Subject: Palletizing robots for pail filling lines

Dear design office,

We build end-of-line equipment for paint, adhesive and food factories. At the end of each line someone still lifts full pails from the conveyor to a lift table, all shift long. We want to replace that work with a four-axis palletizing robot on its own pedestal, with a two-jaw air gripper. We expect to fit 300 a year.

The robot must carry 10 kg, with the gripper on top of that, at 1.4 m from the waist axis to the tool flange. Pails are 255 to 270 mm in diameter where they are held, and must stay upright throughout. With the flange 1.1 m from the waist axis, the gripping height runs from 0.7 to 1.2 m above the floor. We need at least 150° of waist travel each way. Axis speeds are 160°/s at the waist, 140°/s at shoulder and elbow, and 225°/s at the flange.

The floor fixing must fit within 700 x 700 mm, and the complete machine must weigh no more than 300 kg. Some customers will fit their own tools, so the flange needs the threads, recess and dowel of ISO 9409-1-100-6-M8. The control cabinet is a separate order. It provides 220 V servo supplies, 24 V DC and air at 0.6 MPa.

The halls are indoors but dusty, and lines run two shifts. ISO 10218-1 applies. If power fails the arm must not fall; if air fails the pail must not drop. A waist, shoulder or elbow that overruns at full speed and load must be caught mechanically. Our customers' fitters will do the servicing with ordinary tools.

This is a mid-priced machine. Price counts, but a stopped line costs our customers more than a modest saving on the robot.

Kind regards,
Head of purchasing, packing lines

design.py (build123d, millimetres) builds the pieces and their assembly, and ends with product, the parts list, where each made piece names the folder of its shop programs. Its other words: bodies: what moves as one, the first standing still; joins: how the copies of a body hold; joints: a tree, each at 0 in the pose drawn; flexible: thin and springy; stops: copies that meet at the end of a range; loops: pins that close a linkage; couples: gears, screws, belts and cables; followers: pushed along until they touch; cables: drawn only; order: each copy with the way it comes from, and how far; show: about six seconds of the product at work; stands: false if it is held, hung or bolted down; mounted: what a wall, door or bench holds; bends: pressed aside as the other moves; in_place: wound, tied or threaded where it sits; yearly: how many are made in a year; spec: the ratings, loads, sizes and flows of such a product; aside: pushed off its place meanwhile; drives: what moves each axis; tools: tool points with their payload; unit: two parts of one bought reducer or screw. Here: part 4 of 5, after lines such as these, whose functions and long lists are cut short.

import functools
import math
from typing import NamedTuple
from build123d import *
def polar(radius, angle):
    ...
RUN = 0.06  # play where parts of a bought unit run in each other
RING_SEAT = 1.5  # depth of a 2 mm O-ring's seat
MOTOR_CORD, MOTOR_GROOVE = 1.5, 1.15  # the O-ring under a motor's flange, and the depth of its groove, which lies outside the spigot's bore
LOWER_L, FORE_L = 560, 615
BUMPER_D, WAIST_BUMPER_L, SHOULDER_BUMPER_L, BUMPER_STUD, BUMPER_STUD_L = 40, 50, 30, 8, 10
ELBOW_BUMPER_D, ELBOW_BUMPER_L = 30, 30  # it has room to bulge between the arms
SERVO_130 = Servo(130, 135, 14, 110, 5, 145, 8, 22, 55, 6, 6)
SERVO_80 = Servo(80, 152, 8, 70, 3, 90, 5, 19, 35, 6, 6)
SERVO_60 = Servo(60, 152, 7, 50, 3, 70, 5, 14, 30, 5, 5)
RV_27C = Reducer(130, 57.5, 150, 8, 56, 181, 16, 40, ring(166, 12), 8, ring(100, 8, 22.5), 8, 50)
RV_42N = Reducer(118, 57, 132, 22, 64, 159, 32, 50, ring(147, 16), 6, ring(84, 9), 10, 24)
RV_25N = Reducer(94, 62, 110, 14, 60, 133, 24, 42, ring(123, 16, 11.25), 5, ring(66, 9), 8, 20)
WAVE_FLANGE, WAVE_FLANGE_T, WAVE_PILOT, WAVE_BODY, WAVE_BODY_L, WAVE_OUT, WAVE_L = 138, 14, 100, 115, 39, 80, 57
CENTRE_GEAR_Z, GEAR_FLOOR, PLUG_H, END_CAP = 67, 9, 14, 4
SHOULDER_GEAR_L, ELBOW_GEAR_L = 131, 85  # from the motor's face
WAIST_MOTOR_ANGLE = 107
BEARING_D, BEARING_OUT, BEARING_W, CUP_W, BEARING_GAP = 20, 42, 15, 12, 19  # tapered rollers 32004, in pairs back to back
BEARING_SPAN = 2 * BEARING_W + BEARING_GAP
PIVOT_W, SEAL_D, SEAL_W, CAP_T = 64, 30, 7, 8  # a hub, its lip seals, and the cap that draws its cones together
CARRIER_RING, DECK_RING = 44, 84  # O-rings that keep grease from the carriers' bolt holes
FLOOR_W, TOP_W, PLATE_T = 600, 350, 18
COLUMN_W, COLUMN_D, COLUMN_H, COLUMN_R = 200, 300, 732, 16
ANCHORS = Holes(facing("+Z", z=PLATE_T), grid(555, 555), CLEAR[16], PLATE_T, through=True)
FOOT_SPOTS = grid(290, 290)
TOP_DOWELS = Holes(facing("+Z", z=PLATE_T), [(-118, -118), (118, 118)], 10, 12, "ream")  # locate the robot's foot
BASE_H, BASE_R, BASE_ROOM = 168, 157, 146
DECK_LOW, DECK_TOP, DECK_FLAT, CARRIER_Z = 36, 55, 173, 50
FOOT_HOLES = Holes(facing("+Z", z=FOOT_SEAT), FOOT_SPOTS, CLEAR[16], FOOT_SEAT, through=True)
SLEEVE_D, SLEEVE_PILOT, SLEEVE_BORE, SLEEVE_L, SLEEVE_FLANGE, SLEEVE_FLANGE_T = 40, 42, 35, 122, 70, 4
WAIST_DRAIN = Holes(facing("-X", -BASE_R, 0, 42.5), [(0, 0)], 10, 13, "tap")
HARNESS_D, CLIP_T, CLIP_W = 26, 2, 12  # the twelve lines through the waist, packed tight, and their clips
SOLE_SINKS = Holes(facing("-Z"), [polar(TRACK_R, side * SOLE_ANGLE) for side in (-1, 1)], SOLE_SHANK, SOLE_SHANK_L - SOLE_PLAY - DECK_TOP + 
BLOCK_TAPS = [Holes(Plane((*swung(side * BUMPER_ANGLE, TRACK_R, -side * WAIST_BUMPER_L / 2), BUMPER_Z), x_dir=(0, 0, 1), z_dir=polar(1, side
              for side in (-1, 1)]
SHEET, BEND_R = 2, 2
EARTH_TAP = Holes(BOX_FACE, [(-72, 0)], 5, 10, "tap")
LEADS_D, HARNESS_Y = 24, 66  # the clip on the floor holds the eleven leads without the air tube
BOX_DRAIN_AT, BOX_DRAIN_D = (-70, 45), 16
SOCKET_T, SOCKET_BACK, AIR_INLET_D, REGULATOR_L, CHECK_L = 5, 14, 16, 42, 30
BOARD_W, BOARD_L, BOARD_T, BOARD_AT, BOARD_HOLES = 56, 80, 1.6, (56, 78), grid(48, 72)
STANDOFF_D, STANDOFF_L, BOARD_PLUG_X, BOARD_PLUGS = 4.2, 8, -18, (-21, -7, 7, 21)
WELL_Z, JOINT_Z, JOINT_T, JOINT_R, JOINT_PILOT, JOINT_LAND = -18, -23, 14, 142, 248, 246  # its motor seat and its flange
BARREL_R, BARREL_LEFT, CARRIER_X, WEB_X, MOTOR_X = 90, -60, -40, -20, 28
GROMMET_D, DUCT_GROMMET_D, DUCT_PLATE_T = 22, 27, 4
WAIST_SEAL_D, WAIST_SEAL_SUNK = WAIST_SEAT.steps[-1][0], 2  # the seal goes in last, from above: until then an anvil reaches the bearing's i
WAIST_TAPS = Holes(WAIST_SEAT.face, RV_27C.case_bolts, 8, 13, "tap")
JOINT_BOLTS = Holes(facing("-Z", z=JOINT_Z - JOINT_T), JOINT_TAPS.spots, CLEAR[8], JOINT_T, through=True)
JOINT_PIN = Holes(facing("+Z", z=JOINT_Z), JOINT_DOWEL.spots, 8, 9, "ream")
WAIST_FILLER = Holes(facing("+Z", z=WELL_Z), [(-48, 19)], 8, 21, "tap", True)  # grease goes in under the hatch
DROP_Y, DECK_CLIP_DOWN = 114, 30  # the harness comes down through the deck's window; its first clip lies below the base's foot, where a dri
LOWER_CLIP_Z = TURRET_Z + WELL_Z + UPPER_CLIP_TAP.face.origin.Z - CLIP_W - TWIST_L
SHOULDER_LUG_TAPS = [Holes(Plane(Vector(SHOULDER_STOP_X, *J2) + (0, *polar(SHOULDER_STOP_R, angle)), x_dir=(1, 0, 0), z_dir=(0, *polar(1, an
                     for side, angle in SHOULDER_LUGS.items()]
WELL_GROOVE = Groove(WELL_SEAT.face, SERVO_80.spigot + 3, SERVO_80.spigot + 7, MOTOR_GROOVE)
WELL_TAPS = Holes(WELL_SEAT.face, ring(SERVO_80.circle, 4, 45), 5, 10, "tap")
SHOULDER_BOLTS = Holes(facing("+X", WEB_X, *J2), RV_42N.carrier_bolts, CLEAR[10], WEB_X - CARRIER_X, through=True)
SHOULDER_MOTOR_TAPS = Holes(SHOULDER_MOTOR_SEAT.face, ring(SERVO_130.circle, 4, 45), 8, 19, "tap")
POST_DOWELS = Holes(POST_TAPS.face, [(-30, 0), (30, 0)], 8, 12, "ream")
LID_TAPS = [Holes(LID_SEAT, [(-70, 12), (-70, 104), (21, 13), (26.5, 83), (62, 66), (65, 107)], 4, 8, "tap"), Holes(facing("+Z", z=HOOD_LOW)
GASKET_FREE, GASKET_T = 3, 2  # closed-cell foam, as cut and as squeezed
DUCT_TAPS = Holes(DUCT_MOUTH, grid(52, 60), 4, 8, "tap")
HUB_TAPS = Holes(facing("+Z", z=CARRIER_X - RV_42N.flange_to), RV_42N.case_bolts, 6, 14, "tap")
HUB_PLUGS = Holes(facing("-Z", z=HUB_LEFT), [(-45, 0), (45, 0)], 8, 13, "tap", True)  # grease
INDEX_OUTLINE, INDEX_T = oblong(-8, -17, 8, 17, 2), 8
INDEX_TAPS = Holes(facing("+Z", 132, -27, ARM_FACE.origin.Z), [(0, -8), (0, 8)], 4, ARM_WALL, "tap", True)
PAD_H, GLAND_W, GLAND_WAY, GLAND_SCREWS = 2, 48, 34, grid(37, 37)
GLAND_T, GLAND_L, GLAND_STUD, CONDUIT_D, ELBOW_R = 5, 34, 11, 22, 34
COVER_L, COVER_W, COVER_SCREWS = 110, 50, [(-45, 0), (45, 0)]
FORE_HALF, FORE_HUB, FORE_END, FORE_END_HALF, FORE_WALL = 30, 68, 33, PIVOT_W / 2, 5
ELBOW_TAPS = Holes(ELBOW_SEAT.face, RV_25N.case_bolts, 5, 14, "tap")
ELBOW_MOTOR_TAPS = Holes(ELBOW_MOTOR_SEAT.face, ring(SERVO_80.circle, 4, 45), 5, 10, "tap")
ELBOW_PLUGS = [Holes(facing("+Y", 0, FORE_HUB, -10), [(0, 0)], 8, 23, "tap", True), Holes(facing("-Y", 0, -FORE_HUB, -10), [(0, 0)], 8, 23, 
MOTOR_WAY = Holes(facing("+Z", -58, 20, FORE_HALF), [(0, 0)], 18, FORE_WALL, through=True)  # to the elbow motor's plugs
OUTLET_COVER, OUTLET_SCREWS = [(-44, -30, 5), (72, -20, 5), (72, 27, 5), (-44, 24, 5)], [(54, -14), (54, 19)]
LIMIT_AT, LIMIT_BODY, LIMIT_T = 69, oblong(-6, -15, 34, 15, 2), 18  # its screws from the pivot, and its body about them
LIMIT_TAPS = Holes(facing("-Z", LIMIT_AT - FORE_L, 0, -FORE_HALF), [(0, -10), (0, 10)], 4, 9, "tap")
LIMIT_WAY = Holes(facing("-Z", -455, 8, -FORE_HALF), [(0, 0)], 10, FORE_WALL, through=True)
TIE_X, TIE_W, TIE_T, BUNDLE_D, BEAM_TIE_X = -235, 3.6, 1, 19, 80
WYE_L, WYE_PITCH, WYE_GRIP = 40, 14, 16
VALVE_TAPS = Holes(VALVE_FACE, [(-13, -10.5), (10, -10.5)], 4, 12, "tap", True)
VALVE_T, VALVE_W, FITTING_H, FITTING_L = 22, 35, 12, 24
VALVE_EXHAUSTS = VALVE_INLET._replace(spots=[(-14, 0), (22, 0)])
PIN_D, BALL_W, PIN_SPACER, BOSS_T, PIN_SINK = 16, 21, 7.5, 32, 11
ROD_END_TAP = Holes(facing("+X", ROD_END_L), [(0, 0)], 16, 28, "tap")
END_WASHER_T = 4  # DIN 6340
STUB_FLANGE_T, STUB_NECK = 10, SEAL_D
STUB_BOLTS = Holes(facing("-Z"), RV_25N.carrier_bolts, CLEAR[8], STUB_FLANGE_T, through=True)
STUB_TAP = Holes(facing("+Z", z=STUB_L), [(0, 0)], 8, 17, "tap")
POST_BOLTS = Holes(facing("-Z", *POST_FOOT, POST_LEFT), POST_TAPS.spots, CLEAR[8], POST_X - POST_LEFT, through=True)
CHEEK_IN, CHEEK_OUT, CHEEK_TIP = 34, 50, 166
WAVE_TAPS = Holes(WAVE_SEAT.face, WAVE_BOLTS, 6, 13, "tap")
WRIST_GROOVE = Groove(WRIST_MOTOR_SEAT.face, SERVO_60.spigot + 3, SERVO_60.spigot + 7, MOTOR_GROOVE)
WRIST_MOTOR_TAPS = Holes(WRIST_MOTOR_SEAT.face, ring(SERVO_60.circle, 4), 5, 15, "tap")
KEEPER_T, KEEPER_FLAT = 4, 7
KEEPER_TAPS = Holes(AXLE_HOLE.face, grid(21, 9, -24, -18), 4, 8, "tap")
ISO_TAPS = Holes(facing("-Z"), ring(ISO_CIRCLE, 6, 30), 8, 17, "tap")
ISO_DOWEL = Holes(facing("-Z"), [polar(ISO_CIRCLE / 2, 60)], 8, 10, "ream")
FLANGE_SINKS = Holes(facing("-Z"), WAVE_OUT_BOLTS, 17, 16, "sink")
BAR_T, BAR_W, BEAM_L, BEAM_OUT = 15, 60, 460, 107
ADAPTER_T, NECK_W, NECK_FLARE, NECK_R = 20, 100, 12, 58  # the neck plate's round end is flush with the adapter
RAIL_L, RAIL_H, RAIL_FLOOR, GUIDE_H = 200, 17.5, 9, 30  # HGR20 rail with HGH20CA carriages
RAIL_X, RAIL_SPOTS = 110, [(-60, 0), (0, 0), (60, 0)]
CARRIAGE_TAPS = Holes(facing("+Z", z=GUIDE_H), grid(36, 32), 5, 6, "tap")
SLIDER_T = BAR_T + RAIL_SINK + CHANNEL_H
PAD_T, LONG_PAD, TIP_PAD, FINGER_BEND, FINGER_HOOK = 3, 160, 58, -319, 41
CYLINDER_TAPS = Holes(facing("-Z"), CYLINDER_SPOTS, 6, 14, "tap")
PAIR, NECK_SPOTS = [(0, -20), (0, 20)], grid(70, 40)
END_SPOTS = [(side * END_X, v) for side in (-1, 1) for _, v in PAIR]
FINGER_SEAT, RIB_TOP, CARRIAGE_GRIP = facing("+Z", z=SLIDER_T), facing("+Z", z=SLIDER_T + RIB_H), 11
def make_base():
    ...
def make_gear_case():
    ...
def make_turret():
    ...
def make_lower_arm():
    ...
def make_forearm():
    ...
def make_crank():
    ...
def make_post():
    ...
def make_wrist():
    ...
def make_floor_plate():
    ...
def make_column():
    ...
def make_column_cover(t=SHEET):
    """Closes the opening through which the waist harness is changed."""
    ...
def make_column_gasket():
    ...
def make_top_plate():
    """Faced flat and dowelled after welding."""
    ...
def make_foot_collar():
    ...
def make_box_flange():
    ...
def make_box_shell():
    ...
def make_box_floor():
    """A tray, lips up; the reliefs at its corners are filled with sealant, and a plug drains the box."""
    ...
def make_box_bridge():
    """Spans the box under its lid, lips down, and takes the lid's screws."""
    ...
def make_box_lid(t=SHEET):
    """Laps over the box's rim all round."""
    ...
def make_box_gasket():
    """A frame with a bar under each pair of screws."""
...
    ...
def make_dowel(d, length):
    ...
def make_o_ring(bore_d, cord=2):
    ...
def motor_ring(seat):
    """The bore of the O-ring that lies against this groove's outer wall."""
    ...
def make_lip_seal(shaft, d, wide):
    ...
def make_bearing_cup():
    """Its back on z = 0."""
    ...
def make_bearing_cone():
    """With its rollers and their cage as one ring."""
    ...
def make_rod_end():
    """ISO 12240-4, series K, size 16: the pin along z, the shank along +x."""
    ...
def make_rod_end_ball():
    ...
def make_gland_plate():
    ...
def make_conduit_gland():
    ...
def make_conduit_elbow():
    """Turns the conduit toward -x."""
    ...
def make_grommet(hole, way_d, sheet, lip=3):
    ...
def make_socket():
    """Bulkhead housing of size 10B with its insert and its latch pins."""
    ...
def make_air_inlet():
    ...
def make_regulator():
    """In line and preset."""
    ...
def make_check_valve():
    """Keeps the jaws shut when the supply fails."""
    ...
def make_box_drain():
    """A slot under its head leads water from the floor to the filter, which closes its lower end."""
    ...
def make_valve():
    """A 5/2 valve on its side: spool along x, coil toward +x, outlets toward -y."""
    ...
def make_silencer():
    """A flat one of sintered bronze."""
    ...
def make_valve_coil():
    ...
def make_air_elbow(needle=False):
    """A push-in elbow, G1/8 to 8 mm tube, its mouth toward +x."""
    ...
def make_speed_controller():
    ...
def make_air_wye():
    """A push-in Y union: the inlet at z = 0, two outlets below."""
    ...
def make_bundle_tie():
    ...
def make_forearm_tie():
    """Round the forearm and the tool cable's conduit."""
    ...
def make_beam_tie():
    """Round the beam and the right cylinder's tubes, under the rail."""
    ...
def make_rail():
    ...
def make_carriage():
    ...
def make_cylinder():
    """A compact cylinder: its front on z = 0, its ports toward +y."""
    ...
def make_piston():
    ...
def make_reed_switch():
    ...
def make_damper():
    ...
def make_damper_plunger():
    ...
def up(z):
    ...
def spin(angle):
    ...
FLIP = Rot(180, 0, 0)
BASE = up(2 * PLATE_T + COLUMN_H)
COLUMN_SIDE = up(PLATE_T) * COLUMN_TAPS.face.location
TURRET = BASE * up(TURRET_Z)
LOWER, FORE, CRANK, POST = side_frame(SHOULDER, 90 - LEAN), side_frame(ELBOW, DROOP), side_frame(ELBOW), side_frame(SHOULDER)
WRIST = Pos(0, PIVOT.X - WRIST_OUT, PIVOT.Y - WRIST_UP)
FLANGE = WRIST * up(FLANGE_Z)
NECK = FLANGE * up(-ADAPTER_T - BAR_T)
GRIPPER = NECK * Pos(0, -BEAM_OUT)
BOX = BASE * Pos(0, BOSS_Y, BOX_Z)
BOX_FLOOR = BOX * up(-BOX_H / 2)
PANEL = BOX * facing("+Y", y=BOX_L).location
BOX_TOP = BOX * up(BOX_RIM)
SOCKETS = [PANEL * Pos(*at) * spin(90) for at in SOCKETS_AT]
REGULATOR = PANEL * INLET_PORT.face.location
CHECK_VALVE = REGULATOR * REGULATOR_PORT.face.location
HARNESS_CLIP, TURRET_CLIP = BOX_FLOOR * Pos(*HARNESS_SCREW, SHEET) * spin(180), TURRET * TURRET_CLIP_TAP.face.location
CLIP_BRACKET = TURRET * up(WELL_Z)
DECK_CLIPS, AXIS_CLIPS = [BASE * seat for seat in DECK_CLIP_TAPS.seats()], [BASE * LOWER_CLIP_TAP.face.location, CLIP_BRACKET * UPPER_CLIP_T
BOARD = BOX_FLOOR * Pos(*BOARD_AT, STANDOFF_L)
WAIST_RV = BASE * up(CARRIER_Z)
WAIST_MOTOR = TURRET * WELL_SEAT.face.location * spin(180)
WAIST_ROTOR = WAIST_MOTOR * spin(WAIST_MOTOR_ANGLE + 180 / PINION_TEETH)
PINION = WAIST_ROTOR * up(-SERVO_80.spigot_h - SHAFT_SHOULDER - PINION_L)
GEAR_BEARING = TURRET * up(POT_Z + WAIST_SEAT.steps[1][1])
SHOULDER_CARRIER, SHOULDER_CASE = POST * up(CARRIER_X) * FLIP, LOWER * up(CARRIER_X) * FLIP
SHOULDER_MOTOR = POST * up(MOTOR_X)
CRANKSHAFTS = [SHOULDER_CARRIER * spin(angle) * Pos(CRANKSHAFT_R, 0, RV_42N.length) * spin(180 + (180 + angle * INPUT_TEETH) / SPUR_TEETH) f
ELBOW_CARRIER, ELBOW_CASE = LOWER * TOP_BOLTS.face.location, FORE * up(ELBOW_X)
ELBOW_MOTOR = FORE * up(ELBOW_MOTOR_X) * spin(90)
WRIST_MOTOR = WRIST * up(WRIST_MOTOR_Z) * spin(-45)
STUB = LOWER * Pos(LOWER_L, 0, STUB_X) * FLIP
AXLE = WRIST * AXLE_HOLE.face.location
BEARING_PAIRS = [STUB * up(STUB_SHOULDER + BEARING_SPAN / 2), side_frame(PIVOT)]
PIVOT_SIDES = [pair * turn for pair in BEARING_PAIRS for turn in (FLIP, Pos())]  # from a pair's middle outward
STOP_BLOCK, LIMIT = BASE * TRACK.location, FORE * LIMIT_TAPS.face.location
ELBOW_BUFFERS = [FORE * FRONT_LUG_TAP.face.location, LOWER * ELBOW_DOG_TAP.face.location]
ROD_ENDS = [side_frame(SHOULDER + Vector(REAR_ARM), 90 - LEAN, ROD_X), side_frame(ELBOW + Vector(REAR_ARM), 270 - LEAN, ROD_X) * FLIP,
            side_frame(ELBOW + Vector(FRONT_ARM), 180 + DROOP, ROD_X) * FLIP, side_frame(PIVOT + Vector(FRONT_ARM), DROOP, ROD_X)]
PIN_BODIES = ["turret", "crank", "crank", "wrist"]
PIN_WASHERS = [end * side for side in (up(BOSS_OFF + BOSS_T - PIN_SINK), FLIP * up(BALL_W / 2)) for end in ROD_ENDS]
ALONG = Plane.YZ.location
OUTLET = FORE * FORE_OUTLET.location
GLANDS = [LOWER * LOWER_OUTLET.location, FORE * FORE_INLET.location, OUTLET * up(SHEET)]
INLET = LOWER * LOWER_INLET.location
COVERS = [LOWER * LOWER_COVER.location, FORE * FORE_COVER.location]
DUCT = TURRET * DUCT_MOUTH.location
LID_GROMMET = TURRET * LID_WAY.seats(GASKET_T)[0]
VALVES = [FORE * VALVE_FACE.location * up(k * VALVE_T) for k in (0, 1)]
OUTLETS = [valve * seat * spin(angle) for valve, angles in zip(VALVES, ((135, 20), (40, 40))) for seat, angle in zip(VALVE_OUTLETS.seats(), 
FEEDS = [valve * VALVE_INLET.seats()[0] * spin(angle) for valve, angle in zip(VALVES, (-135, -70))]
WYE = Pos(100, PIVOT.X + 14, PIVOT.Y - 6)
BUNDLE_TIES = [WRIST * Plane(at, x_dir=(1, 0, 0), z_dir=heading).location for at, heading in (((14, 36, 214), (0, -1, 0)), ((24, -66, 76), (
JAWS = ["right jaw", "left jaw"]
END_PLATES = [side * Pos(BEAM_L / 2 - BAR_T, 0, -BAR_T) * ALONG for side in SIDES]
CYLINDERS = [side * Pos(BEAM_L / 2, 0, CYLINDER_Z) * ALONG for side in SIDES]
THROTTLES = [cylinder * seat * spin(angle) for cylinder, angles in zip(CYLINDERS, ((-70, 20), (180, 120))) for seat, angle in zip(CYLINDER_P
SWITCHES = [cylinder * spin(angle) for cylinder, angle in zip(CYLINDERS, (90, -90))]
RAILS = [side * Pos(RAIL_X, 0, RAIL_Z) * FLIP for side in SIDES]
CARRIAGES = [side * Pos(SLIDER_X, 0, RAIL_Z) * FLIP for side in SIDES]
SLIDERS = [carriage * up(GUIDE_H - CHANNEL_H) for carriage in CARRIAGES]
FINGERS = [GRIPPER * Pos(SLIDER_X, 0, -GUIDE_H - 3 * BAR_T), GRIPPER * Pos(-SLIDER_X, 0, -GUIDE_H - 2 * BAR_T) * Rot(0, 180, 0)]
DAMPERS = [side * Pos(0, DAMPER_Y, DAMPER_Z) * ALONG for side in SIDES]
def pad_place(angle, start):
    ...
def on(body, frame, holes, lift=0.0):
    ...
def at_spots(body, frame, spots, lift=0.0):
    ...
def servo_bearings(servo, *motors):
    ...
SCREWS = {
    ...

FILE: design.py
    "Waist case screw": ("ISO4762 M8x35", on("turret", TURRET, WAIST_TAPS, RV_27C.flange_to - RV_27C.flange_from)),
    "Gear case screw": ("ISO4762 M8x25", on("turret", TURRET, JOINT_BOLTS)),
    "Waist motor screw": ("ISO4762 M5x16", on("turret", TURRET, WELL_TAPS, SERVO_80.flange)),
    "Waist grease plug": ("ISO4026 M8x8", on("turret", TURRET, WAIST_FILLER)),
    "Waist drain plug": ("ISO4026 M10x10", on("base", BASE, WAIST_DRAIN)),
    "Pinion screw": ("ISO7380 M6x12", [("waist rotor", PINION * FLIP * up(2))]),
    "Lid screw": ("ISO7380 M4x10", [seat for taps in LID_TAPS for seat in on("turret", TURRET, taps, GASKET_T + SHEET)]),
    "Duct screw": ("ISO7380 M4x10", on("turret", TURRET, DUCT_TAPS, DUCT_PLATE_T)),
    "Post screw": ("ISO4762 M8x30", on("turret", POST, POST_BOLTS)),
    "Shoulder carrier screw": ("ISO4762 M10x40", on("turret", TURRET, SHOULDER_BOLTS)),
    "Shoulder case screw": ("ISO4762 M6x30", on("lower arm", LOWER, HUB_TAPS, RV_42N.flange_to - RV_42N.flange_from)),
    "Shoulder motor screw": ("ISO4762 M8x30", on("turret", TURRET, SHOULDER_MOTOR_TAPS, SERVO_130.flange)),
    "Shoulder gear screw": ("ISO4762 M6x90", on("shoulder rotor", SHOULDER_MOTOR, shaft_tap(SERVO_130), SHOULDER_GEAR_L - SERVO_130.shaft_l)),
    "Shoulder grease plug": ("ISO4026 M8x8", on("lower arm", LOWER, HUB_PLUGS)),
    "Elbow carrier screw": ("ISO4762 M8x45", at_spots("lower arm", STUB, STUB_BOLTS.spots, STUB_FLANGE_T)),
    "Elbow case screw": ("ISO4762 M5x30", on("forearm", FORE, ELBOW_TAPS, RV_25N.flange_to - RV_25N.flange_from)),
    "Elbow motor screw": ("ISO4762 M5x16", on("forearm", FORE, ELBOW_MOTOR_TAPS, SERVO_80.flange)),
    "Elbow gear screw": ("ISO4762 M6x20", on("elbow rotor", ELBOW_MOTOR, shaft_tap(SERVO_80), GEAR_FLOOR)),
    "Elbow grease plug": ("ISO4026 M8x12", [on("forearm", FORE, plug, 3)[0] for plug in ELBOW_PLUGS]),
    "Stub screw": ("ISO7380 M8x20", on("lower arm", STUB, STUB_TAP, CAP_T + 1)),
    "Axle screw": ("ISO7380 M8x20", [("wrist", PIVOT_SIDES[2] * up(CHEEK_OUT + CAP_T))]),
    "Pin screw": ("ISO4762 M8x20", [(body, washer * up(END_WASHER_T)) for body, washer in zip(2 * PIN_BODIES, PIN_WASHERS)]),
    "Index screw": ("ISO7380 M4x14", on("lower arm", LOWER, INDEX_TAPS, INDEX_T)),
    "Lower gland screw": ("ISO4762 M4x12", [seat for gland in (INLET, GLANDS[0]) for seat in at_spots("lower arm", gland, GLAND_SCREWS, GLAND_T)]),
    "Forearm gland screw": ("ISO4762 M4x14", [seat for gland in GLANDS[1:] for seat in at_spots("forearm", gland, GLAND_SCREWS, GLAND_T)]),
    "Outlet screw": ("ISO4762 M4x10", at_spots("forearm", OUTLET, OUTLET_SCREWS, SHEET)),
    "Cover screw": ("ISO7380 M4x10", [seat for body, cover in zip(("lower arm", "forearm"), COVERS) for seat in at_spots(body, cover, COVER_SCREWS, GASKET_T + SHEET)]),
    "Valve screw": ("ISO4762 M4x55", on("forearm", FORE, VALVE_TAPS, 2 * VALVE_T)),
    "Limit switch screw": ("ISO4762 M4x25", on("forearm", FORE, LIMIT_TAPS, LIMIT_T)),
    "Keeper screw": ("ISO4762 M4x10", on("wrist", WRIST, KEEPER_TAPS, KEEPER_T)),
    "Wave housing screw": ("ISO4762 M6x25", on("wrist", WRIST, WAVE_TAPS, WAVE_FLANGE_T)),
    "Wrist motor screw": ("ISO4762 M5x20", on("wrist", WRIST, WRIST_MOTOR_TAPS, SERVO_60.flange)),
    "Generator screw": ("ISO4762 M5x20", on("wrist rotor", WRIST_MOTOR, shaft_tap(SERVO_60), GEAR_FLOOR)),
    "Flange screw": ("ISO4762 M10x20", on("hand", FLANGE, FLANGE_SINKS, -FLANGE_SINKS.depth)),
    "Tool screw": ("ISO4762 M8x50", on("hand", FLANGE, ISO_TAPS, ADAPTER_T + BAR_T)),
    "Neck screw": ("ISO4762 M8x20", at_spots("hand", GRIPPER, NECK_SPOTS, BAR_T - 8.5)),
    "End plate screw": ("ISO4762 M6x25", at_spots("hand", GRIPPER, END_SPOTS, -3)),
    "Middle plate screw": ("ISO4762 M6x20", at_spots("hand", GRIPPER, PAIR, -6.5)),
    "Rail screw": ("ISO4762 M5x20", [seat for rail in RAILS for seat in at_spots("hand", rail, RAIL_SPOTS, RAIL_FLOOR)]),
    "Cylinder screw": ("ISO4762 M6x25", [seat for cylinder in CYLINDERS for seat in on("hand", cylinder, CYLINDER_TAPS, BAR_T)]),
    "Carriage screw": ("ISO4762 M5x16", [seat for jaw, carriage in zip(JAWS, CARRIAGES) for seat in on(jaw, carriage, CARRIAGE_TAPS, CARRIAGE_GRIP)]),
    "Finger screw": ("ISO4762 M8x25", [seat for jaw, slider in zip(JAWS, SLIDERS) for seat in at_spots(jaw, slider, PAIR, SLIDER_T + BAR_T)]),
}


def placed(piece, places):
    return [place * piece for place in places]


def screws(name):
    standard, seats = SCREWS[name]
    return placed(make_screw(standard), [place for _, place in seats])


def under(name, depth):
    """Where the clinch nuts for a set of screws sit, this far under their heads."""
    return [place * FLIP * up(depth) for _, place in SCREWS[name][1]]


CLINCHED = {"Box flange": under("Box side screw", 2 * SHEET), "Box shell": under("Socket screw", SOCKET_T + SHEET),
            "Box bridge": under("Box bridge screw", 2 * SHEET) + under("Box lid screw", 2 * SHEET + GASKET_T),
            "Box floor": under("Box floor screw", 2 * SHEET) + under("Harness screw", CLIP_T + SHEET)}


if __name__ == "__main__":
    assembly = Compound(children=[
        Pos() * make_floor_plate(),  # Floor plate-1
        up(PLATE_T) * make_column(),  # Column-1
        up(PLATE_T + COLUMN_H) * make_top_plate(),  # Top plate-1
        COLUMN_SIDE * make_column_gasket(),  # Column gasket-1
        COLUMN_SIDE * up(GASKET_T) * make_column_cover(),  # Column cover-1
        *placed(make_anchor_bolt(), ANCHORS.seats(3)),  # Anchor bolt
        *placed(make_ring(17, 30, 0, 3), ANCHORS.seats() + [BASE * seat for seat in FOOT_HOLES.seats()[1:]]),  # Bolt washer
        *placed(make_nut(16, 24, 14.8), [BASE * Pos(x, y, -PLATE_T) * FLIP for x, y in FOOT_SPOTS]),  # Foot nut
        BASE * FOOT_HOLES.seats()[0] * make_foot_collar(),  # Foot collar-1
        *placed(make_dowel(TOP_DOWELS.d, 24), [BASE * up(-PLATE_T) * seat for seat in TOP_DOWELS.seats(-TOP_DOWELS.depth)]),  # Foot dowel
        BASE * make_base(),  # Base-1
        BASE * up(BASE_H) * make_dust_ring(),  # Dust ring-1
        STOP_BLOCK * make_stop_block(),  # Stop block-1
        *placed(make_guide_screw(), [STOP_BLOCK * seat for seat in SOLE_SINKS.seats(-SOLE_SINKS.depth)]),  # Guide screw
        *placed(make_bumper(WAIST_BUMPER_L), [STOP_BLOCK * tap.face.location for tap in BLOCK_TAPS]),  # Waist buffer
        BASE * up(DECK_LOW) * make_cable_sleeve(),  # Cable sleeve-1
        BASE * up(DECK_LOW + RING_SEAT / 2) * make_o_ring(SLEEVE_PILOT),  # Sleeve O-ring-1
        WAIST_RV * up(-RING_SEAT / 2) * make_o_ring(DECK_RING),  # Deck O-ring-1
        HARNESS_CLIP * make_harness_clip(LEADS_D),  # Harness clip-1
        BASE * make_cable_hanger(),  # Cable hanger-1
        *placed(make_harness_clip(HARNESS_D), DECK_CLIPS),  # Deck clip
        *placed(make_harness_clip(HARNESS_D), AXIS_CLIPS),  # Axis clip
        BOX * make_box_flange(),  # Box flange-1
        BASE * EARTH_TAP.seats(SHEET)[0] * make_ring(5.3, 10, 0, 1),  # Earth washer-1
        BOX * make_box_shell(),  # Box shell-1
        BOX_TOP * Rot(0, 180, 0) * make_box_bridge(),  # Box bridge-1
        BOX_TOP * make_box_gasket(),  # Box gasket-1
        BOX_TOP * up(GASKET_T) * make_box_lid(),  # Box lid-1
        BOX_FLOOR * make_box_floor(),  # Box floor-1
        BOX_FLOOR * Pos(*BOX_DRAIN_AT, SHEET) * make_box_drain(),  # Box drain-1
        BOX_FLOOR * Pos(*BOX_DRAIN_AT, 0) * FLIP * make_nut(16, 24, 8),  # Drain nut-1
        *placed(make_clinch_nut(), CLINCHED["Box flange"]),  # Box flange nut
        *placed(make_clinch_nut(), CLINCHED["Box shell"]),  # Box shell nut
        *placed(make_clinch_nut(), CLINCHED["Box bridge"]),  # Box bridge nut
        *placed(make_clinch_nut(), CLINCHED["Box floor"]),  # Box floor nut
        *placed(make_ring(3, STANDOFF_D, 0, STANDOFF_L), [BOARD * Pos(x, y, -STANDOFF_L) for x, y in BOARD_HOLES]),  # Standoff
        BOARD * make_battery_board(),  # Battery board-1
        SOCKETS[0] * make_socket(),  # Power socket-1
        SOCKETS[1] * make_socket(),  # Signal socket-1
        PANEL * make_air_inlet(),  # Air inlet-1
        PANEL * FLIP * up(SHEET) * make_nut(16, 24, 8),  # Inlet nut-1
        REGULATOR * make_regulator(),  # Regulator-1
        CHECK_VALVE * make_check_valve(),  # Check valve-1

        WAIST_RV * make_reducer_carrier(RV_27C),  # Waist carrier-1
        WAIST_RV * make_reducer_case(RV_27C),  # Waist case-1
        *placed(make_reducer_bearing(RV_27C), [WAIST_RV * seat for seat in main_bearings(RV_27C)]),  # Waist main bearing
        WAIST_RV * spin(WAIST_MOTOR_ANGLE) * make_centre_gear(),  # Centre gear-1
        WAIST_RV * up(RV_27C.flange_to + 6) * make_o_ring(147),  # Waist O-ring-1
        TURRET * make_gear_case(),  # Gear case-1
        GEAR_BEARING * make_ring(50, 57, 0, 7),  # Gear bearing inner-1
        GEAR_BEARING * make_ring(57 + RUN, 65, 0, 7),  # Gear bearing outer-1
        TURRET * up(WELL_Z - WAIST_SEAL_SUNK) * FLIP * make_lip_seal(SLEEVE_D, WAIST_SEAL_D, 7),  # Waist seal-1
        TURRET * up(WELL_Z) * make_cable_bush(),  # Cable bush-1
        CLIP_BRACKET * make_clip_bracket(),  # Clip bracket-1
        TURRET_CLIP * make_harness_clip(HARNESS_D),  # Turret clip-1
        WAIST_MOTOR * up(-MOTOR_GROOVE / 2) * make_o_ring(motor_ring(WELL_GROOVE), MOTOR_CORD),  # Waist motor O-ring-1
        PINION * make_waist_pinion(),  # Waist pinion-1
        PINION * FLIP * make_ring(6.6, 22, 0, 2),  # Pinion washer-1
        *placed(make_servo_housing(SERVO_80), [WAIST_MOTOR, ELBOW_MOTOR]),  # Servo 80 housing
        *placed(make_servo_stator(SERVO_80), [WAIST_MOTOR, ELBOW_MOTOR]),  # Servo 80 stator
        *placed(make_servo_rotor(SERVO_80), [WAIST_ROTOR, ELBOW_MOTOR]),  # Servo 80 rotor
        *placed(make_servo_brake(SERVO_80), [WAIST_MOTOR, ELBOW_MOTOR]),  # Servo 80 brake
        *placed(make_servo_encoder(SERVO_80), [WAIST_MOTOR, ELBOW_MOTOR]),  # Servo 80 encoder
        *placed(make_servo_bearing(SERVO_80), servo_bearings(SERVO_80, WAIST_MOTOR, ELBOW_MOTOR)),  # Servo 80 bearing
        TURRET * JOINT_PIN.seats(-JOINT_PIN.depth)[0] * make_dowel(8, 20),  # Turret dowel-1
        TURRET * make_turret(),  # Turret-1
        *placed(make_bumper(SHOULDER_BUMPER_L), [TURRET * tap.face.location for tap in SHOULDER_LUG_TAPS]),  # Shoulder buffer
        TURRET * make_lid_gasket(),  # Lid gasket-1
        TURRET * make_turret_lid(),  # Turret lid-1
        LID_GROMMET * make_grommet(GROMMET_D, 15, SHEET),  # Lid grommet-1
        DUCT * make_duct_plate(),  # Duct plate-1
        DUCT * make_grommet(DUCT_GROMMET_D, CONDUIT_D - 0.5, DUCT_PLATE_T),  # Duct grommet-1

        SHOULDER_CARRIER * make_reducer_carrier(RV_42N),  # Shoulder carrier-1
        SHOULDER_CASE * make_reducer_case(RV_42N),  # Shoulder case-1
        *placed(make_reducer_bearing(RV_42N), [SHOULDER_CASE * seat for seat in main_bearings(RV_42N)]),  # Shoulder main bearing
        SHOULDER_MOTOR * make_shoulder_input_gear(),  # Shoulder input gear-1
        *placed(make_spur_gear(), CRANKSHAFTS),  # Shoulder spur gear
        SHOULDER_CASE * up(RV_42N.flange_to + 6) * make_o_ring(129),  # Shoulder O-ring-1
        *placed(make_o_ring(CARRIER_RING), [carrier * up(-RING_SEAT / 2) for carrier in (SHOULDER_CARRIER, ELBOW_CARRIER)]),  # Carrier O-ring
        POST * up(WEB_X) * FLIP * make_lip_seal(35, 50, 8),  # Shoulder seal-1
        SHOULDER_MOTOR * make_servo_housing(SERVO_130),  # Servo 130 housing-1
        SHOULDER_MOTOR * make_servo_stator(SERVO_130),  # Servo 130 stator-1
        SHOULDER_MOTOR * make_servo_rotor(SERVO_130),  # Servo 130 rotor-1
        SHOULDER_MOTOR * make_servo_brake(SERVO_130),  # Servo 130 brake-1
        SHOULDER_MOTOR * make_servo_encoder(SERVO_130),  # Servo 130 encoder-1
        *placed(make_servo_bearing(SERVO_130), servo_bearings(SERVO_130, SHOULDER_MOTOR)),  # Servo 130 bearing
        LOWER * make_lower_arm(),  # Lower arm-1
        LOWER * INDEX_TAPS.face.location * make_index_block(),  # Index block-1
        INLET * make_conduit_elbow(),  # Conduit elbow-1
        *placed(make_gland_plate(), GLANDS),  # Gland plate
        *placed(make_conduit_gland(), GLANDS),  # Conduit gland
        *placed(make_cover_gasket(), COVERS),  # Cover gasket
        *placed(make_arm_cover(), [cover * up(GASKET_T) for cover in COVERS]),  # Arm cover

        ELBOW_CARRIER * make_reducer_carrier(RV_25N),  # Elbow carrier-1
        ELBOW_CASE * make_reducer_case(RV_25N),  # Elbow case-1
        *placed(make_reducer_bearing(RV_25N), [ELBOW_CASE * seat for seat in main_bearings(RV_25N)]),  # Elbow main bearing
        ELBOW_MOTOR * make_elbow_input_gear(),  # Elbow input gear-1
        ELBOW_CASE * up(RV_25N.flange_to + 6) * make_o_ring(107),  # Elbow O-ring-1
        ELBOW_MOTOR * up(-6) * FLIP * make_lip_seal(30, 42, 7),  # Elbow seal-1
        FORE * make_forearm(),  # Forearm-1
        *placed(make_bumper(ELBOW_BUMPER_L, ELBOW_BUMPER_D), ELBOW_BUFFERS),  # Elbow buffer
        OUTLET * make_outlet_cover(),  # Outlet cover-1
        FORE * MOTOR_WAY.seats(-FORE_WALL)[0] * make_grommet(MOTOR_WAY.d, 13.5, FORE_WALL, 1),  # Forearm grommet-1
        LIMIT * make_limit_switch(),  # Limit switch-1
        LIMIT * make_limit_plunger(),  # Limit plunger-1
        FORE * LIMIT_WAY.seats(-FORE_WALL)[0] * make_grommet(LIMIT_WAY.d, 5, FORE_WALL, 1),  # Limit grommet-1
        *placed(make_valve(), VALVES),  # Valve
        *placed(make_valve_coil(), VALVES),  # Valve coil
        *placed(make_air_elbow(), OUTLETS + FEEDS[1:]),  # Air elbow
        FEEDS[0] * make_air_elbow(needle=True),  # Pressure valve-1
        *placed(make_silencer(), [valve * seat for valve in VALVES for seat in VALVE_EXHAUSTS.seats()]),  # Silencer
        WYE * make_air_wye(),  # Air wye-1
        *placed(make_bundle_tie(), BUNDLE_TIES),  # Bundle tie
        FORE * Plane((TIE_X, 0, 0), x_dir=(0, 0, 1), z_dir=(-1, 0, 0)).location * make_forearm_tie(),  # Forearm tie-1

        POST * make_post(),  # Post-1
        *placed(make_dowel(8, 22), [TURRET * seat for seat in POST_DOWELS.seats(-11)]),  # Post dowel
        STUB * make_crank_stub(),  # Crank stub-1
        CRANK * make_crank(),  # Crank-1
        *placed(make_bearing_cone(), [side * up(BEARING_GAP / 2) for side in PIVOT_SIDES]),  # Bearing inner
        *placed(make_bearing_cup(), [side * up(BEARING_GAP / 2) for side in PIVOT_SIDES]),  # Bearing outer
        *placed(make_inner_spacer(), [pair * up(-BEARING_GAP / 2) for pair in BEARING_PAIRS]),  # Inner spacer
        *placed(make_lip_seal(SEAL_D, BEARING_OUT, SEAL_W), [side * up(PIVOT_W / 2) * FLIP for side in PIVOT_SIDES]),  # Pivot seal

        *placed(make_pivot_cap(), [PIVOT_SIDES[1] * up(BEARING_SPAN / 2), PIVOT_SIDES[2] * up(CHEEK_OUT)]),  # Pivot cap
        ROD_ENDS[0] * Pos(LOWER_L / 2, 0) * ALONG * make_rear_rod(),  # Rear rod-1
        ROD_ENDS[2] * Pos(FORE_L / 2, 0) * ALONG * make_front_rod(),  # Front rod-1
        *placed(make_rod_end(), ROD_ENDS[1::2]),  # Rod end
        *placed(make_rod_end(), ROD_ENDS[::2]),  # Left-hand rod end
        *placed(make_rod_end_ball(), ROD_ENDS[1::2]),  # Rod end ball
        *placed(make_rod_end_ball(), ROD_ENDS[::2]),  # Left-hand rod end ball
        *placed(make_nut(16, 24, 8), [end * ROD_END_TAP.face.location for end in ROD_ENDS[1::2]]),  # Rod nut
        *placed(make_nut(16, 24, 8), [end * ROD_END_TAP.face.location for end in ROD_ENDS[::2]]),  # Left-hand rod nut
        *placed(make_rod_pin(), [end * up(-BALL_W / 2) for end in ROD_ENDS]),  # Rod pin
        *placed(make_pin_spacer(), [end * up(BALL_W / 2) for end in ROD_ENDS]),  # Pin spacer
        *placed(make_ring(8.4, 23, 0, END_WASHER_T), PIN_WASHERS),  # End washer

        WRIST * make_wrist(),  # Wrist-1
        AXLE * up(-CHEEK_OUT) * make_wrist_axle(),  # Wrist axle-1
        AXLE * make_keeper(),  # Keeper-1
        *placed(make_side_spacer(), [side * up(BEARING_SPAN / 2) for side in PIVOT_SIDES[2:]]),  # Side spacer
        WRIST * make_wave_housing(),  # Wave housing-1
        WRIST * make_wave_bearing(),  # Crossed roller bearing-1
        WRIST * make_flexspline(),  # Flexspline-1
        WRIST_MOTOR * make_wave_generator(),  # Wave generator-1
        WRIST * up(-RING_SEAT / 2) * make_o_ring(106),  # Wave O-ring-1
        WRIST_MOTOR * up(-MOTOR_GROOVE / 2) * make_o_ring(motor_ring(WRIST_GROOVE), MOTOR_CORD),  # Wrist motor O-ring-1
        WRIST_MOTOR * make_servo_housing(SERVO_60),  # Servo 60 housing-1
        WRIST_MOTOR * make_servo_stator(SERVO_60),  # Servo 60 stator-1
        WRIST_MOTOR * make_servo_rotor(SERVO_60),  # Servo 60 rotor-1
        WRIST_MOTOR * make_servo_brake(SERVO_60),  # Servo 60 brake-1
        WRIST_MOTOR * make_servo_encoder(SERVO_60),  # Servo 60 encoder-1
        *placed(make_servo_bearing(SERVO_60), servo_bearings(SERVO_60, WRIST_MOTOR)),  # Servo 60 bearing
        FLANGE * make_tool_flange(),  # Tool flange-1

        FLANGE * ISO_DOWEL.seats(-8)[0] * make_dowel(8, 35),  # Tool dowel-1
        FLANGE * up(-ADAPTER_T) * make_adapter(),  # Adapter-1
        NECK * make_neck_plate(),  # Neck plate-1
        GRIPPER * up(-BAR_T) * make_beam(),  # Beam-1
        *placed(make_end_plate(), END_PLATES),  # End plate
        GRIPPER * Pos(-BAR_T / 2, 0, -BAR_T) * ALONG * make_middle_plate(),  # Middle plate-1
        *placed(make_damper(), DAMPERS),  # Damper
        *placed(make_damper_plunger(), DAMPERS),  # Damper plunger
        *placed(make_nut(12, 18, 6), [damper * up(BAR_T / 2) for damper in DAMPERS]),  # Damper nut
        *placed(make_rail(), RAILS),  # Rail
        *placed(make_carriage(), CARRIAGES),  # Carriage
        *placed(make_slider(), SLIDERS),  # Slider
        *placed(make_finger(), FINGERS),  # Finger
        *placed(make_long_pad(), [finger * pad_place(-90, -LONG_PAD - 6) for finger in FINGERS]),  # Long pad
        *placed(make_tip_pad(), [finger * pad_place(-90 - FINGER_HOOK, 6) for finger in FINGERS]),  # Tip pad
        *placed(make_cylinder(), CYLINDERS),  # Cylinder
        *placed(make_piston(), CYLINDERS),  # Piston
        *placed(make_reed_switch(), SWITCHES),  # Reed switch
        *placed(make_speed_controller(), THROTTLES),  # Speed controller
        GRIPPER * Pos(BEAM_TIE_X, 0) * ALONG * make_beam_tie(),  # Beam tie-1

        *screws("Foot bolt"),  # Foot bolt
        *screws("Column screw"),  # Column screw
        *screws("Notch screw"),  # Notch screw
        *screws("Deck screw"),  # Deck screw
        *screws("Sleeve screw"),  # Sleeve screw
        *screws("Box flange screw"),  # Box flange screw
        *screws("Earth screw"),  # Earth screw
        *screws("Harness screw"),  # Harness screw
        *screws("Turret clip screw"),  # Turret clip screw
        *screws("Deck clip screw"),  # Deck clip screw
        *screws("Axis clip screw"),  # Axis clip screw
        *screws("Hanger screw"),  # Hanger screw
        *screws("Bracket screw"),  # Bracket screw
        *screws("Bush screw"),  # Bush screw
        *screws("Box side screw"),  # Box side screw
        *screws("Box floor screw"),  # Box floor screw
        *screws("Box bridge screw"),  # Box bridge screw
        *screws("Box lid screw"),  # Box lid screw
        *screws("Socket screw"),  # Socket screw
        *screws("Board screw"),  # Board screw
        *screws("Waist case screw"),  # Waist case screw
        *screws("Gear case screw"),  # Gear case screw
        *screws("Waist motor screw"),  # Waist motor screw
        *screws("Waist grease plug"),  # Waist grease plug
        *screws("Waist drain plug"),  # Waist drain plug
        *screws("Pinion screw"),  # Pinion screw
        *screws("Lid screw"),  # Lid screw
        *screws("Duct screw"),  # Duct screw
        *screws("Post screw"),  # Post screw
        *screws("Shoulder carrier screw"),  # Shoulder carrier screw
        *screws("Shoulder case screw"),  # Shoulder case screw
        *screws("Shoulder motor screw"),  # Shoulder motor screw
        *screws("Shoulder gear screw"),  # Shoulder gear screw
        *screws("Shoulder grease plug"),  # Shoulder grease plug
        *screws("Elbow carrier screw"),  # Elbow carrier screw
        *screws("Elbow case screw"),  # Elbow case screw
        *screws("Elbow motor screw"),  # Elbow motor screw
        *screws("Elbow gear screw"),  # Elbow gear screw
        *screws("Elbow grease plug"),  # Elbow grease plug
        *screws("Stub screw"),  # Stub screw
        *screws("Axle screw"),  # Axle screw
        *screws("Pin screw"),  # Pin screw
        *screws("Index screw"),  # Index screw
        *screws("Lower gland screw"),  # Lower gland screw
        *screws("Forearm gland screw"),  # Forearm gland screw
        *screws("Outlet screw"),  # Outlet screw
        *screws("Cover screw"),  # Cover screw
        *screws("Valve screw"),  # Valve screw
        *screws("Limit switch screw"),  # Limit switch screw
        *screws("Keeper screw"),  # Keeper screw
        *screws("Wave housing screw"),  # Wave housing screw
        *screws("Wrist motor screw"),  # Wrist motor screw
        *screws("Generator screw"),  # Generator screw
        *screws("Flange screw"),  # Flange screw
        *screws("Tool screw"),  # Tool screw
        *screws("Neck screw"),  # Neck screw
        *screws("End plate screw"),  # End plate screw
        *screws("Middle plate screw"),  # Middle plate screw
        *screws("Rail screw"),  # Rail screw
        *screws("Cylinder screw"),  # Cylinder screw
        *screws("Carriage screw"),  # Carriage screw
        *screws("Finger screw"),  # Finger screw
    ])


# ---------------------------------------------------------------- cables and tubes

UP, DOWN, RIGHT, LEFT, BACK, FRONT = [0, 0, 1], [0, 0, -1], [1, 0, 0], [-1, 0, 0], [0, 1, 0], [0, -1, 0]
SHEATH, TUBE = "black rubber", "#ff5a24 plastic"


def point(frame, *local):
    return list((frame * Pos(*local)).position)


def way(frame, *local):
    return list(((frame * Pos(*local)).position - frame.position).normalized())


def via(body, frame, *stations):
    """Stations (x, y, z, heading) of a cable, given in a frame on a body."""
    return [[body, point(frame, x, y, z), way(frame, *heading)] for x, y, z, heading in stations]


def lane(stations, across, over):
    """The same run, shifted to one cable's place in the bundle."""
    side, shifted = Vector(1, 0.01, 0), []
    for body, at, heading in stations:
        ahead = Vector(heading)
        if shifted:
            middle = ahead + Vector(shifted[-1][2])
            side -= middle * (2 * side.dot(middle) / middle.dot(middle))
        side = (side - ahead * side.dot(ahead)).normalized()
        shifted.append([body, list(Vector(at) + side * across + side.cross(ahead) * over), heading])
    return shifted


def cable(d, finish, *runs):
    return {"d": d, "finish": finish, "through": [station for run in runs for station in run]}


def from_socket(k, u):
    return via("base", SOCKETS[k], (u, 0, -SOCKET_BACK, DOWN))


def mouth(body, fitting, heading):
    return via(body, fitting, (FITTING_L, 0, FITTING_H, heading))


def in_clip(body, clip, d, heading):
    return via(body, clip * clip_loop(d).location, *[(0, 0, z * heading[2], heading) for z in (-CLIP_W / 2, CLIP_W / 2)])


# The harness is of torsion-rated robot cable, +-360 degrees a metre, with PUR sheaths and spiral shields, and a polyurethane air tube.
BOX_RUN = in_clip("base", HARNESS_CLIP, LEADS_D, UP)
WAIST_RUN = [*via("base", BASE, (0, 150, 78, FRONT), (0, DROP_Y, 42, DOWN)), *[station for clip in DECK_CLIPS for station in in_clip("base", clip, HARNESS_D, UP)],
             *via("base", BASE * up(LOWER_CLIP_Z - CLIP_W / 2), (0, DROP_Y, 0, DOWN), (0, DROP_Y / 2, -DROP_Y / 2, FRONT)),
             *in_clip("base", AXIS_CLIPS[0], HARNESS_D, UP), *in_clip("turret", AXIS_CLIPS[1], HARNESS_D, UP),
             *via("turret", TURRET, (16, -38, 57, (0.35, -1, 0)), (6, -92, 42, (-0.7, -0.7, -0.35)), (-52, -95, 18, (-0.8, 0.55, -0.25)), (-80, -45, 2, (-0.15, 1, -0.2))),
             *in_clip("turret", TURRET_CLIP, HARNESS_D, UP)]
LANES = {  # each lead's place in the box's clip, and in the bundle through the waist
    "J1 power": [(7, 4.6), (8.4, 4.2)], "J1 encoder": [(8.7, -1.7), (9.3, -2.7)], "J2 power": [(0.8, -7.9), (1.7, -8.7)], "J2 brake": [(6.9, -6.9), (7.7, -7.6)], "J2 encoder": [(-6.1, -6.5), (-5.5, -8.2)],
    "J3 power": [(-4.6, 7), (-2.7, 9)], "J3 encoder": [(0.4, 2.9), (-0.8, 2.7)], "J4 power": [(-8.8, -1.1), (-9.3, -3.4)], "J4 encoder": [(1.7, 8.7), (3.9, 9.1)],
    "tool": [(3.2, -1.8), (4, -0.4)], "limit": [(-3.1, -1.6), (-1.4, -2.9)]}
AIR_LANE = (-8, 3.6)
DUCT_RUN = via("turret", TURRET, (-86, 60, 31, (-0.15, 0, 1)), (-92, 26, 66, FRONT), (-102, -18, 70, (-0.35, -0.9, 0.3)), (-140, -50, 90, (-1, -0.1, 0.15)))
SHOULDER_LOOP = [*via("turret", DUCT, (0, 0, -2, UP)), *via("turret", TURRET, (-174, -120, 185, (0, -0.9, 0.4)), (-172, -182, 242, UP), (-174, -160, 310, (0.1, 0.45, 1))), *via("lower arm", INLET, (-ELBOW_R - 10, 0, ELBOW_R, RIGHT))]
LOWER_RUN = [*via("lower arm", INLET, (-ELBOW_R, 0, ELBOW_R, RIGHT), (0, 0, 0, DOWN), (32, 0, -32, RIGHT)), *via("lower arm", GLANDS[0], (-32, 0, -32, RIGHT), (0, 0, 0, UP))]
ELBOW_LOOP = [*via("lower arm", GLANDS[0], (0, 0, 15, UP), (-2, 6, 144, (-0.05, 0.25, 1)), (18, 64, 226, (0.65, 0.75, 0.1)), (70, 70, 192, (0.55, -0.4, -0.75))), *via("forearm", GLANDS[1], (0, 0, GLAND_L, DOWN), (0, 0, 15, DOWN))]
FORE_RUN = [*via("forearm", GLANDS[1], (0, 0, 0, DOWN), (-32, 5, -32, (-1, 0.15, 0))), *via("forearm", FORE, (-300, 14, 0, LEFT)), *via("forearm", GLANDS[2], (32, 0, -32, LEFT), (0, 0, 0, UP), (0, 0, GLAND_L, UP))]
ARM_RUN = DUCT_RUN + SHOULDER_LOOP + LOWER_RUN + ELBOW_LOOP
LID_RUN = via("turret", TURRET, (-78, 80, 16, (0.1, 0.8, 0.6)), (-48, 122, 42, (0.85, 0.45, 0.3)), (4, 132, 58, (1, 0, 0.3)), (40, 112, 90, (0.2, -0.55, 0.8)), (42, 97, 136, UP), (42, 97, 165, UP))
WRIST_LOOPS = [via("wrist", WRIST, (104, 168, 54, (0, -0.85, -0.5)), (84, 94, 42, (-0.4, -0.9, 0.1)), (52, 30, 80, (-0.45, -0.35, 0.8))),
               via("wrist", WRIST, (100, 170, 82, (-0.1, -1, -0.1)), (78, 102, 75, (-0.3, -0.95, 0)), (58, 30, 92, (-0.35, -0.45, 0.7)))]
ARCH = [*via("wrist", BUNDLE_TIES[0], (0, 0, 0, UP)), *via("wrist", WRIST, (26, -30, 182, (0.1, -0.45, -0.9))), *via("wrist", BUNDLE_TIES[1], (0, 0, 0, UP))]
RIGHT_DROP = via("hand", GRIPPER, (12, 10, 85, (-0.1, -0.1, -1)))
LEFT_DROP = via("hand", GRIPPER, (-50, 18, 84, (-0.8, 0, -0.75)), (-135, 42, 8, (-1, 0.2, -0.75)))
TOOL_LOOP = via("forearm", FORE, (-535, -22, 104, (-0.3, -0.85, 0.4)), (-500, -82, 130, (0.95, -0.25, 0.15)), (-425, -75, 135, (1, 0.2, 0)), (-312, -40, 120, (0.85, 0.4, -0.3)), (-216, 14, 70, (0.45, 0.65, -0.6)),
                (TIE_X, 50, 39, (-1, 0.1, -0.1)), (-385, 49, 39, (-1, 0.1, -0.1)))
SUPPLY_ARCH = via("forearm", WYE, (-8, 80, 86, (0, -0.1, 1)), (-12, 52, 132, FRONT), (-4, 22, 95, (0.1, -0.25, -1)), (0, 2, 20, (0, -0.15, -1)))


def through_waist(lead):
    return [station for run, place in zip((BOX_RUN, WAIST_RUN), LANES[lead]) for station in lane(run, *place)]


def from_wye(side):
    return via("forearm", WYE, *[(side * WYE_PITCH / 2, 0, z - WYE_L, DOWN) for z in (WYE_GRIP, 0)], (side * 6 + 4, 52, -WYE_L + 10, UP), (side * 8 + 14, 48, 70, (-0.05, 0, 1)))


CABLES = [
    # J1: power with brake, encoder
    cable(7, SHEATH, from_socket(0, -21), through_waist("J1 power"), via("turret", TURRET, (-76, 60, 24, UP)), via("turret", WAIST_MOTOR, (44, 33, 73, (-0.55, 0.75, 0.35)), (14, 47, 78, LEFT))),
    cable(6, SHEATH, from_socket(1, 0), through_waist("J1 encoder"), via("turret", TURRET, (-72, 56, 22, UP)), via("turret", WAIST_MOTOR, (35, 54, 94, (-0.4, 0.1, 1)), (10, 47, 138, LEFT))),
    # J2: power, brake, encoder
    cable(8, SHEATH, from_socket(0, 21), through_waist("J2 power"), lane(LID_RUN, 3.5, 0), via("turret", SHOULDER_MOTOR, (190, -40, 40, (-0.75, 0.62, 0.15)), (84, 100, 50, (-0.25, 1, 0)), (46, 142, 50, LEFT))),
    cable(4, SHEATH, from_socket(0, 29), through_waist("J2 brake"), lane(LID_RUN, 0, 5), via("turret", SHOULDER_MOTOR, (186, -42, 62, (-0.72, 0.6, 0.3)), (86, 96, 64, (-0.25, 1, -0.3)), (46, 142, 56, LEFT))),
    cable(6, SHEATH, from_socket(1, 24), through_waist("J2 encoder"), lane(LID_RUN, -4, 0), via("turret", SHOULDER_MOTOR, (185, -48, 30, (-0.75, 0.6, 0.2)), (66, 84, 68, (-0.7, 0.5, 0.4)), (0, 75, 105, (-0.3, -1, 0.3)))),
    # J3
    cable(7, SHEATH, from_socket(0, -7), through_waist("J3 power"), lane(ARM_RUN, *polar(7, 0)), via("forearm", FORE, (-80, 6, 2, (0.7, 0.7, 0)), (-58, 17, 26, UP), (-60, 15, 50, (-0.2, -0.1, 1)), (-54, 4, 93, (1, -0.2, 0.8)))),
    cable(6, SHEATH, from_socket(1, -24), through_waist("J3 encoder"), lane(ARM_RUN, *polar(7, 180)), via("forearm", FORE, (-84, 12, 0, (0.7, 0.7, 0)), (-58, 23.5, 26, UP), (-58, 23.5, 50, UP), (-54, 5, 153, (0.5, -0.4, 0.9)))),
    # J4
    cable(6, SHEATH, from_socket(0, 7), through_waist("J4 power"), lane(ARM_RUN + FORE_RUN, *polar(7, 60)), WRIST_LOOPS[0], via("wrist", WRIST_MOTOR, (0, 44, 76, (0, -0.7, 0.7)))),
    cable(6, SHEATH, from_socket(1, -12), through_waist("J4 encoder"), lane(ARM_RUN + FORE_RUN, *polar(7, 120)), WRIST_LOOPS[1], via("wrist", WRIST_MOTOR, (0, 44, 134, (0, -0.3, 1)))),
    # Limit switch: both channels of the stop circuit
    cable(5, SHEATH, from_socket(1, -30), through_waist("limit"), ARM_RUN + FORE_RUN[:3], via("forearm", FORE * LIMIT_WAY.face.location, (24, 0, -31, LEFT), (0, 0, -7, UP), (0, 0, 3, UP), (-21, 3, 24, (-1, 0.2, 0))),
          via("forearm", LIMIT, (LIMIT_BODY[2][0], 0, LIMIT_T / 2, LEFT))),
    # Tool cable to the valve coils; the reed switches' leads are spliced to it in a coil's plug
    cable(5, SHEATH, from_socket(1, 12), through_waist("tool"), lane(ARM_RUN + FORE_RUN, *polar(7, 240)), TOOL_LOOP, via("forearm", VALVES[0], (49, 34, 11, FRONT))),
    cable(3, SHEATH, via("forearm", VALVES[0], (43, 34, 9, BACK), (43, 47, 22, UP)), via("forearm", VALVES[1], (43, 34, 13, FRONT))),
    cable(13, SHEATH, via("forearm", VALVES[1], (49, 25, 21, UP)), via("wrist", WRIST, (14, 100, 234, (-0.15, -1, 0)), (2, -22, 200, (0, -0.7, -0.7)), (4, -56, 130, (0, -0.15, -1)), (14, -80, 10, (0.1, -0.1, -1))),
          via("hand", GRIPPER, (38, 28, 46, (0.45, 0.1, -0.9)), (90, 42, -2, (1, 0.15, -0.3)), (170, 44, -16, (1, 0, -0.3)), (248, 45, -36, RIGHT), (312, 45, -11, (1, 0, 0.55)))),
    cable(3, SHEATH, via("hand", GRIPPER, (312, 45, -11, (1, 0, 0.55)), (304, 42, 8, (-1, 0, -0.5)), (286, 34, -30, (-0.3, 0, -1))), via("hand", SWITCHES[0], (8, -27, 42, (0, 0.4, -1)))),
    cable(3, SHEATH, via("hand", GRIPPER, (90, 42, -2, (1, 0.15, -0.3)), (104, 54, -7, BACK), (80, 62, -8, (-1, -0.3, 0)), (-170, 36, -8, LEFT), (-232, 38, -60, (-1, -0.1, -0.7))), via("hand", SWITCHES[1], (8, -27, 42, (0, 0.4, 1)))),
    # Earth: from the power socket to its own screw in the base
    cable(4, "yellow plastic", from_socket(0, -29), via("base", BASE * EARTH_TAP.seats(SHEET)[0], (0, -5, 2.5, (0, 1, -0.6)))),
    # Encoder standby leads
    *[cable(2.5, SHEATH, via("base", BOARD, (BOARD_PLUG_X, y, BOARD_T, UP)), via("base", SOCKETS[1], (20 + y / 3, 11, -SOCKET_BACK, UP))) for y in BOARD_PLUGS],
    cable(CONDUIT_D, SHEATH, SHOULDER_LOOP),
    cable(CONDUIT_D, SHEATH, ELBOW_LOOP),
    *[cable(13, SHEATH, run) for run in (TOOL_LOOP, SUPPLY_ARCH, *WRIST_LOOPS)],
    # Air: supply to the Y, a branch to each valve, and two tubes to each cylinder
    cable(8, SHEATH, via("base", CHECK_VALVE, (0, 0, CHECK_L, UP)), lane(WAIST_RUN, *AIR_LANE), lane(ARM_RUN + FORE_RUN, *polar(6.5, 300)),
          SUPPLY_ARCH, via("forearm", WYE, (0, 0, 0, DOWN), (0, 0, -WYE_GRIP, DOWN))),
    cable(8, TUBE, from_wye(1), via("forearm", FORE, (-470, 142, 55, (0.5, 0.2, -0.85))), mouth("forearm", FEEDS[1], LEFT)),
    cable(8, TUBE, from_wye(-1), via("forearm", FORE, (-478, 122, 62, (0.4, 0.4, -0.8)), (-452, 136, -22, (0.1, -0.2, -1))), mouth("forearm", FEEDS[0], LEFT)),
    cable(8, TUBE, mouth("forearm", OUTLETS[3], RIGHT), lane(ARCH + RIGHT_DROP, 4, 4), via("hand", GRIPPER, (48, -1, 26, (1, -0.1, -0.9)), (BEAM_TIE_X, -2, 7, (1, 0, -0.2)), (130, 9, 4.5, (1, 0.3, 0)), (205, 32, 4, (1, 0.35, -0.05)), (268, 56, -1, (1, 0.2, -0.15))), mouth("hand", THROTTLES[0], LEFT)),
    cable(8, TUBE, mouth("forearm", OUTLETS[2], RIGHT), lane(ARCH + RIGHT_DROP, 4, -4), via("hand", GRIPPER, (48, 7, 26, (1, -0.1, -0.9)), (BEAM_TIE_X, 6, 7, (1, 0, -0.2)), (130, 18, 4.5, (1, 0.3, 0)), (205, 41, 3, (1, 0.35, -0.05)), (274, 64, -15, (1, -0.1, -0.3))), mouth("hand", THROTTLES[1], LEFT)),
    cable(8, TUBE, mouth("forearm", OUTLETS[1], RIGHT), via("forearm", FORE, (-510, 110, 66, (-0.1, 1, 0))), lane(ARCH + LEFT_DROP, -4, 4), mouth("hand", THROTTLES[2], LEFT)),
    cable(8, TUBE, mouth("forearm", OUTLETS[0], RIGHT), lane(ARCH + LEFT_DROP, -4, -4), via("hand", GRIPPER, (-235, 44, -20, (-1, -0.2, 0))), mouth("hand", THROTTLES[3], LEFT)),
]


# ---------------------------------------------------------------- the product

RED, BLACK = "#d41f2c paint", "black paint"


def copies(name, *numbers):
    return [f"{name}-{k}" for k in numbers]


def made(material, finish, *names, **more):
    return {name: {"folder": name.lower().replace(" ", "_"), "material": material, "finish": finish, **more} for name in names}


def bought(what, finish, grams, *threads, material="steel"):
    return {"bought": what, "finish": finish, "material": material, "grams": grams, "threads": [t for group in threads for t in group]}


def tapped(*patterns, **more):
    return [{"male": False, "d": h.d, "pitch": h.pitch, "from": point(seat), "to": point(seat, 0, 0, -h.full_depth), **more} for h in patterns for seat in h.seats()]


def stud(d, pitch, start, end):
    return [{"male": True, "d": d, "pitch": pitch, "from": [0, 0, start], "to": [0, 0, end]}]


def servo_pieces(servo, rating, housing, stator, rotor, brake, encoder, bearing):
    what, name = f"AC servo motor, {servo.frame} frame, 220 V {rating}, 3000 rpm, with 24 V brake and 17-bit absolute encoder", f"Servo {servo.frame}"
    return {f"{name} housing": bought(what, BLACK, housing, material="aluminium"), f"{name} stator": bought(what, "copper", stator), f"{name} rotor": bought(what, "steel", rotor, tapped(shaft_tap(servo))),
            f"{name} brake": bought(what, "zinc steel", brake), f"{name} encoder": bought(what, "green plastic", encoder, material="plastic"), f"{name} bearing": bought(what, "steel", bearing)}


def reducer_pieces(joint, rv, what, finish, gear, case_g, carrier_g, bearing_g, gear_g):
    return {f"{joint} case": bought(what, finish, case_g), f"{joint} carrier": bought(what, finish, carrier_g, tapped(carrier_taps(rv))),
            f"{joint} main bearing": bought(what, "steel", bearing_g), gear: bought(what, "steel", gear_g)}


def servo_fixed(frame, k=1):
    return [f"Servo {frame} {part}-{k}" for part in ("housing", "stator", "brake", "encoder")] + copies(f"Servo {frame} bearing", 2 * k - 1, 2 * k)


def servo_unit(frame, k=1):
    return [*servo_fixed(frame, k), f"Servo {frame} rotor-{k}"]


def reducer_case(joint):
    return [f"{joint} case-1", *copies(f"{joint} main bearing", 1, 2)]


def rod_end(k):
    """The eye, the ball and the lock nut of one of the four; the first of each rod is left-handed."""
    return [f"{'Left-hand rod' if k % 2 else 'Rod'} {name}-{(k + 1) // 2}" for name in ("end", "end ball", "nut")]


def rod_pin(k):
    return [rod_end(k)[1], f"Rod pin-{k}", f"Pin spacer-{k}", *copies("End washer", k, k + 4)]


def put(names, source=None, travel=60):
    step = {"put": [names] if isinstance(names, str) else names}
    return {**step, "from": source, "travel": travel} if source else step


def screw_in(name, *numbers):
    """The steps that drive a set of screws: one for each side that they come from."""
    standard, seats = SCREWS[name]
    sides = {}
    for k, (_, place) in enumerate(seats, 1):
        if k in numbers or not numbers:
            sides.setdefault(tuple(round(v, 6) + 0 for v in way(place, 0, 0, 1)), []).append(f"{name}-{k}")
    return [put(names, list(side), int(standard.split("x")[1]) + 2) for side, names in sides.items()]


def aside(name, steps, source, travel):
    return [{"group": name, "steps": steps}, put("@" + name, source, travel)]


def clinch(sheet, source=None, travel=60):
    """Presses a sheet's nuts into it, before that is put in."""
    steps = [put(f"{sheet}-1"), *(put(f"{sheet} nut-{k}", way(place, 0, 0, 1), 10) for k, place in enumerate(CLINCHED[sheet], 1))]
    return aside(sheet.lower(), steps, source, travel) if source else steps


def fit_buffers(name, frame, taps):
    return [put(f"{name}-{k}", way(frame * tap.face.location, 0, 0, 1), 20) for k, tap in enumerate(taps, 1)]


def fit_reducer(joint, source, *more):
    return aside(f"{joint.lower()} reducer", [put([*reducer_case(joint), f"{joint} carrier-1", *more]), put(f"{joint} O-ring-1", [-v for v in source], 70)], source, 120)


def fit_bearings(k):
    """Packed with grease, one from each side of the hub."""
    first, second = [[put(names, way(PIVOT_SIDES[n - 1], 0, 0, 1), 40) for names in ([f"Bearing inner-{n}", f"Bearing outer-{n}"], f"Pivot seal-{n}")] for n in (2 * k - 1, 2 * k)]
    return [*first, put(f"Inner spacer-{k}", second[0]["from"]), *second]
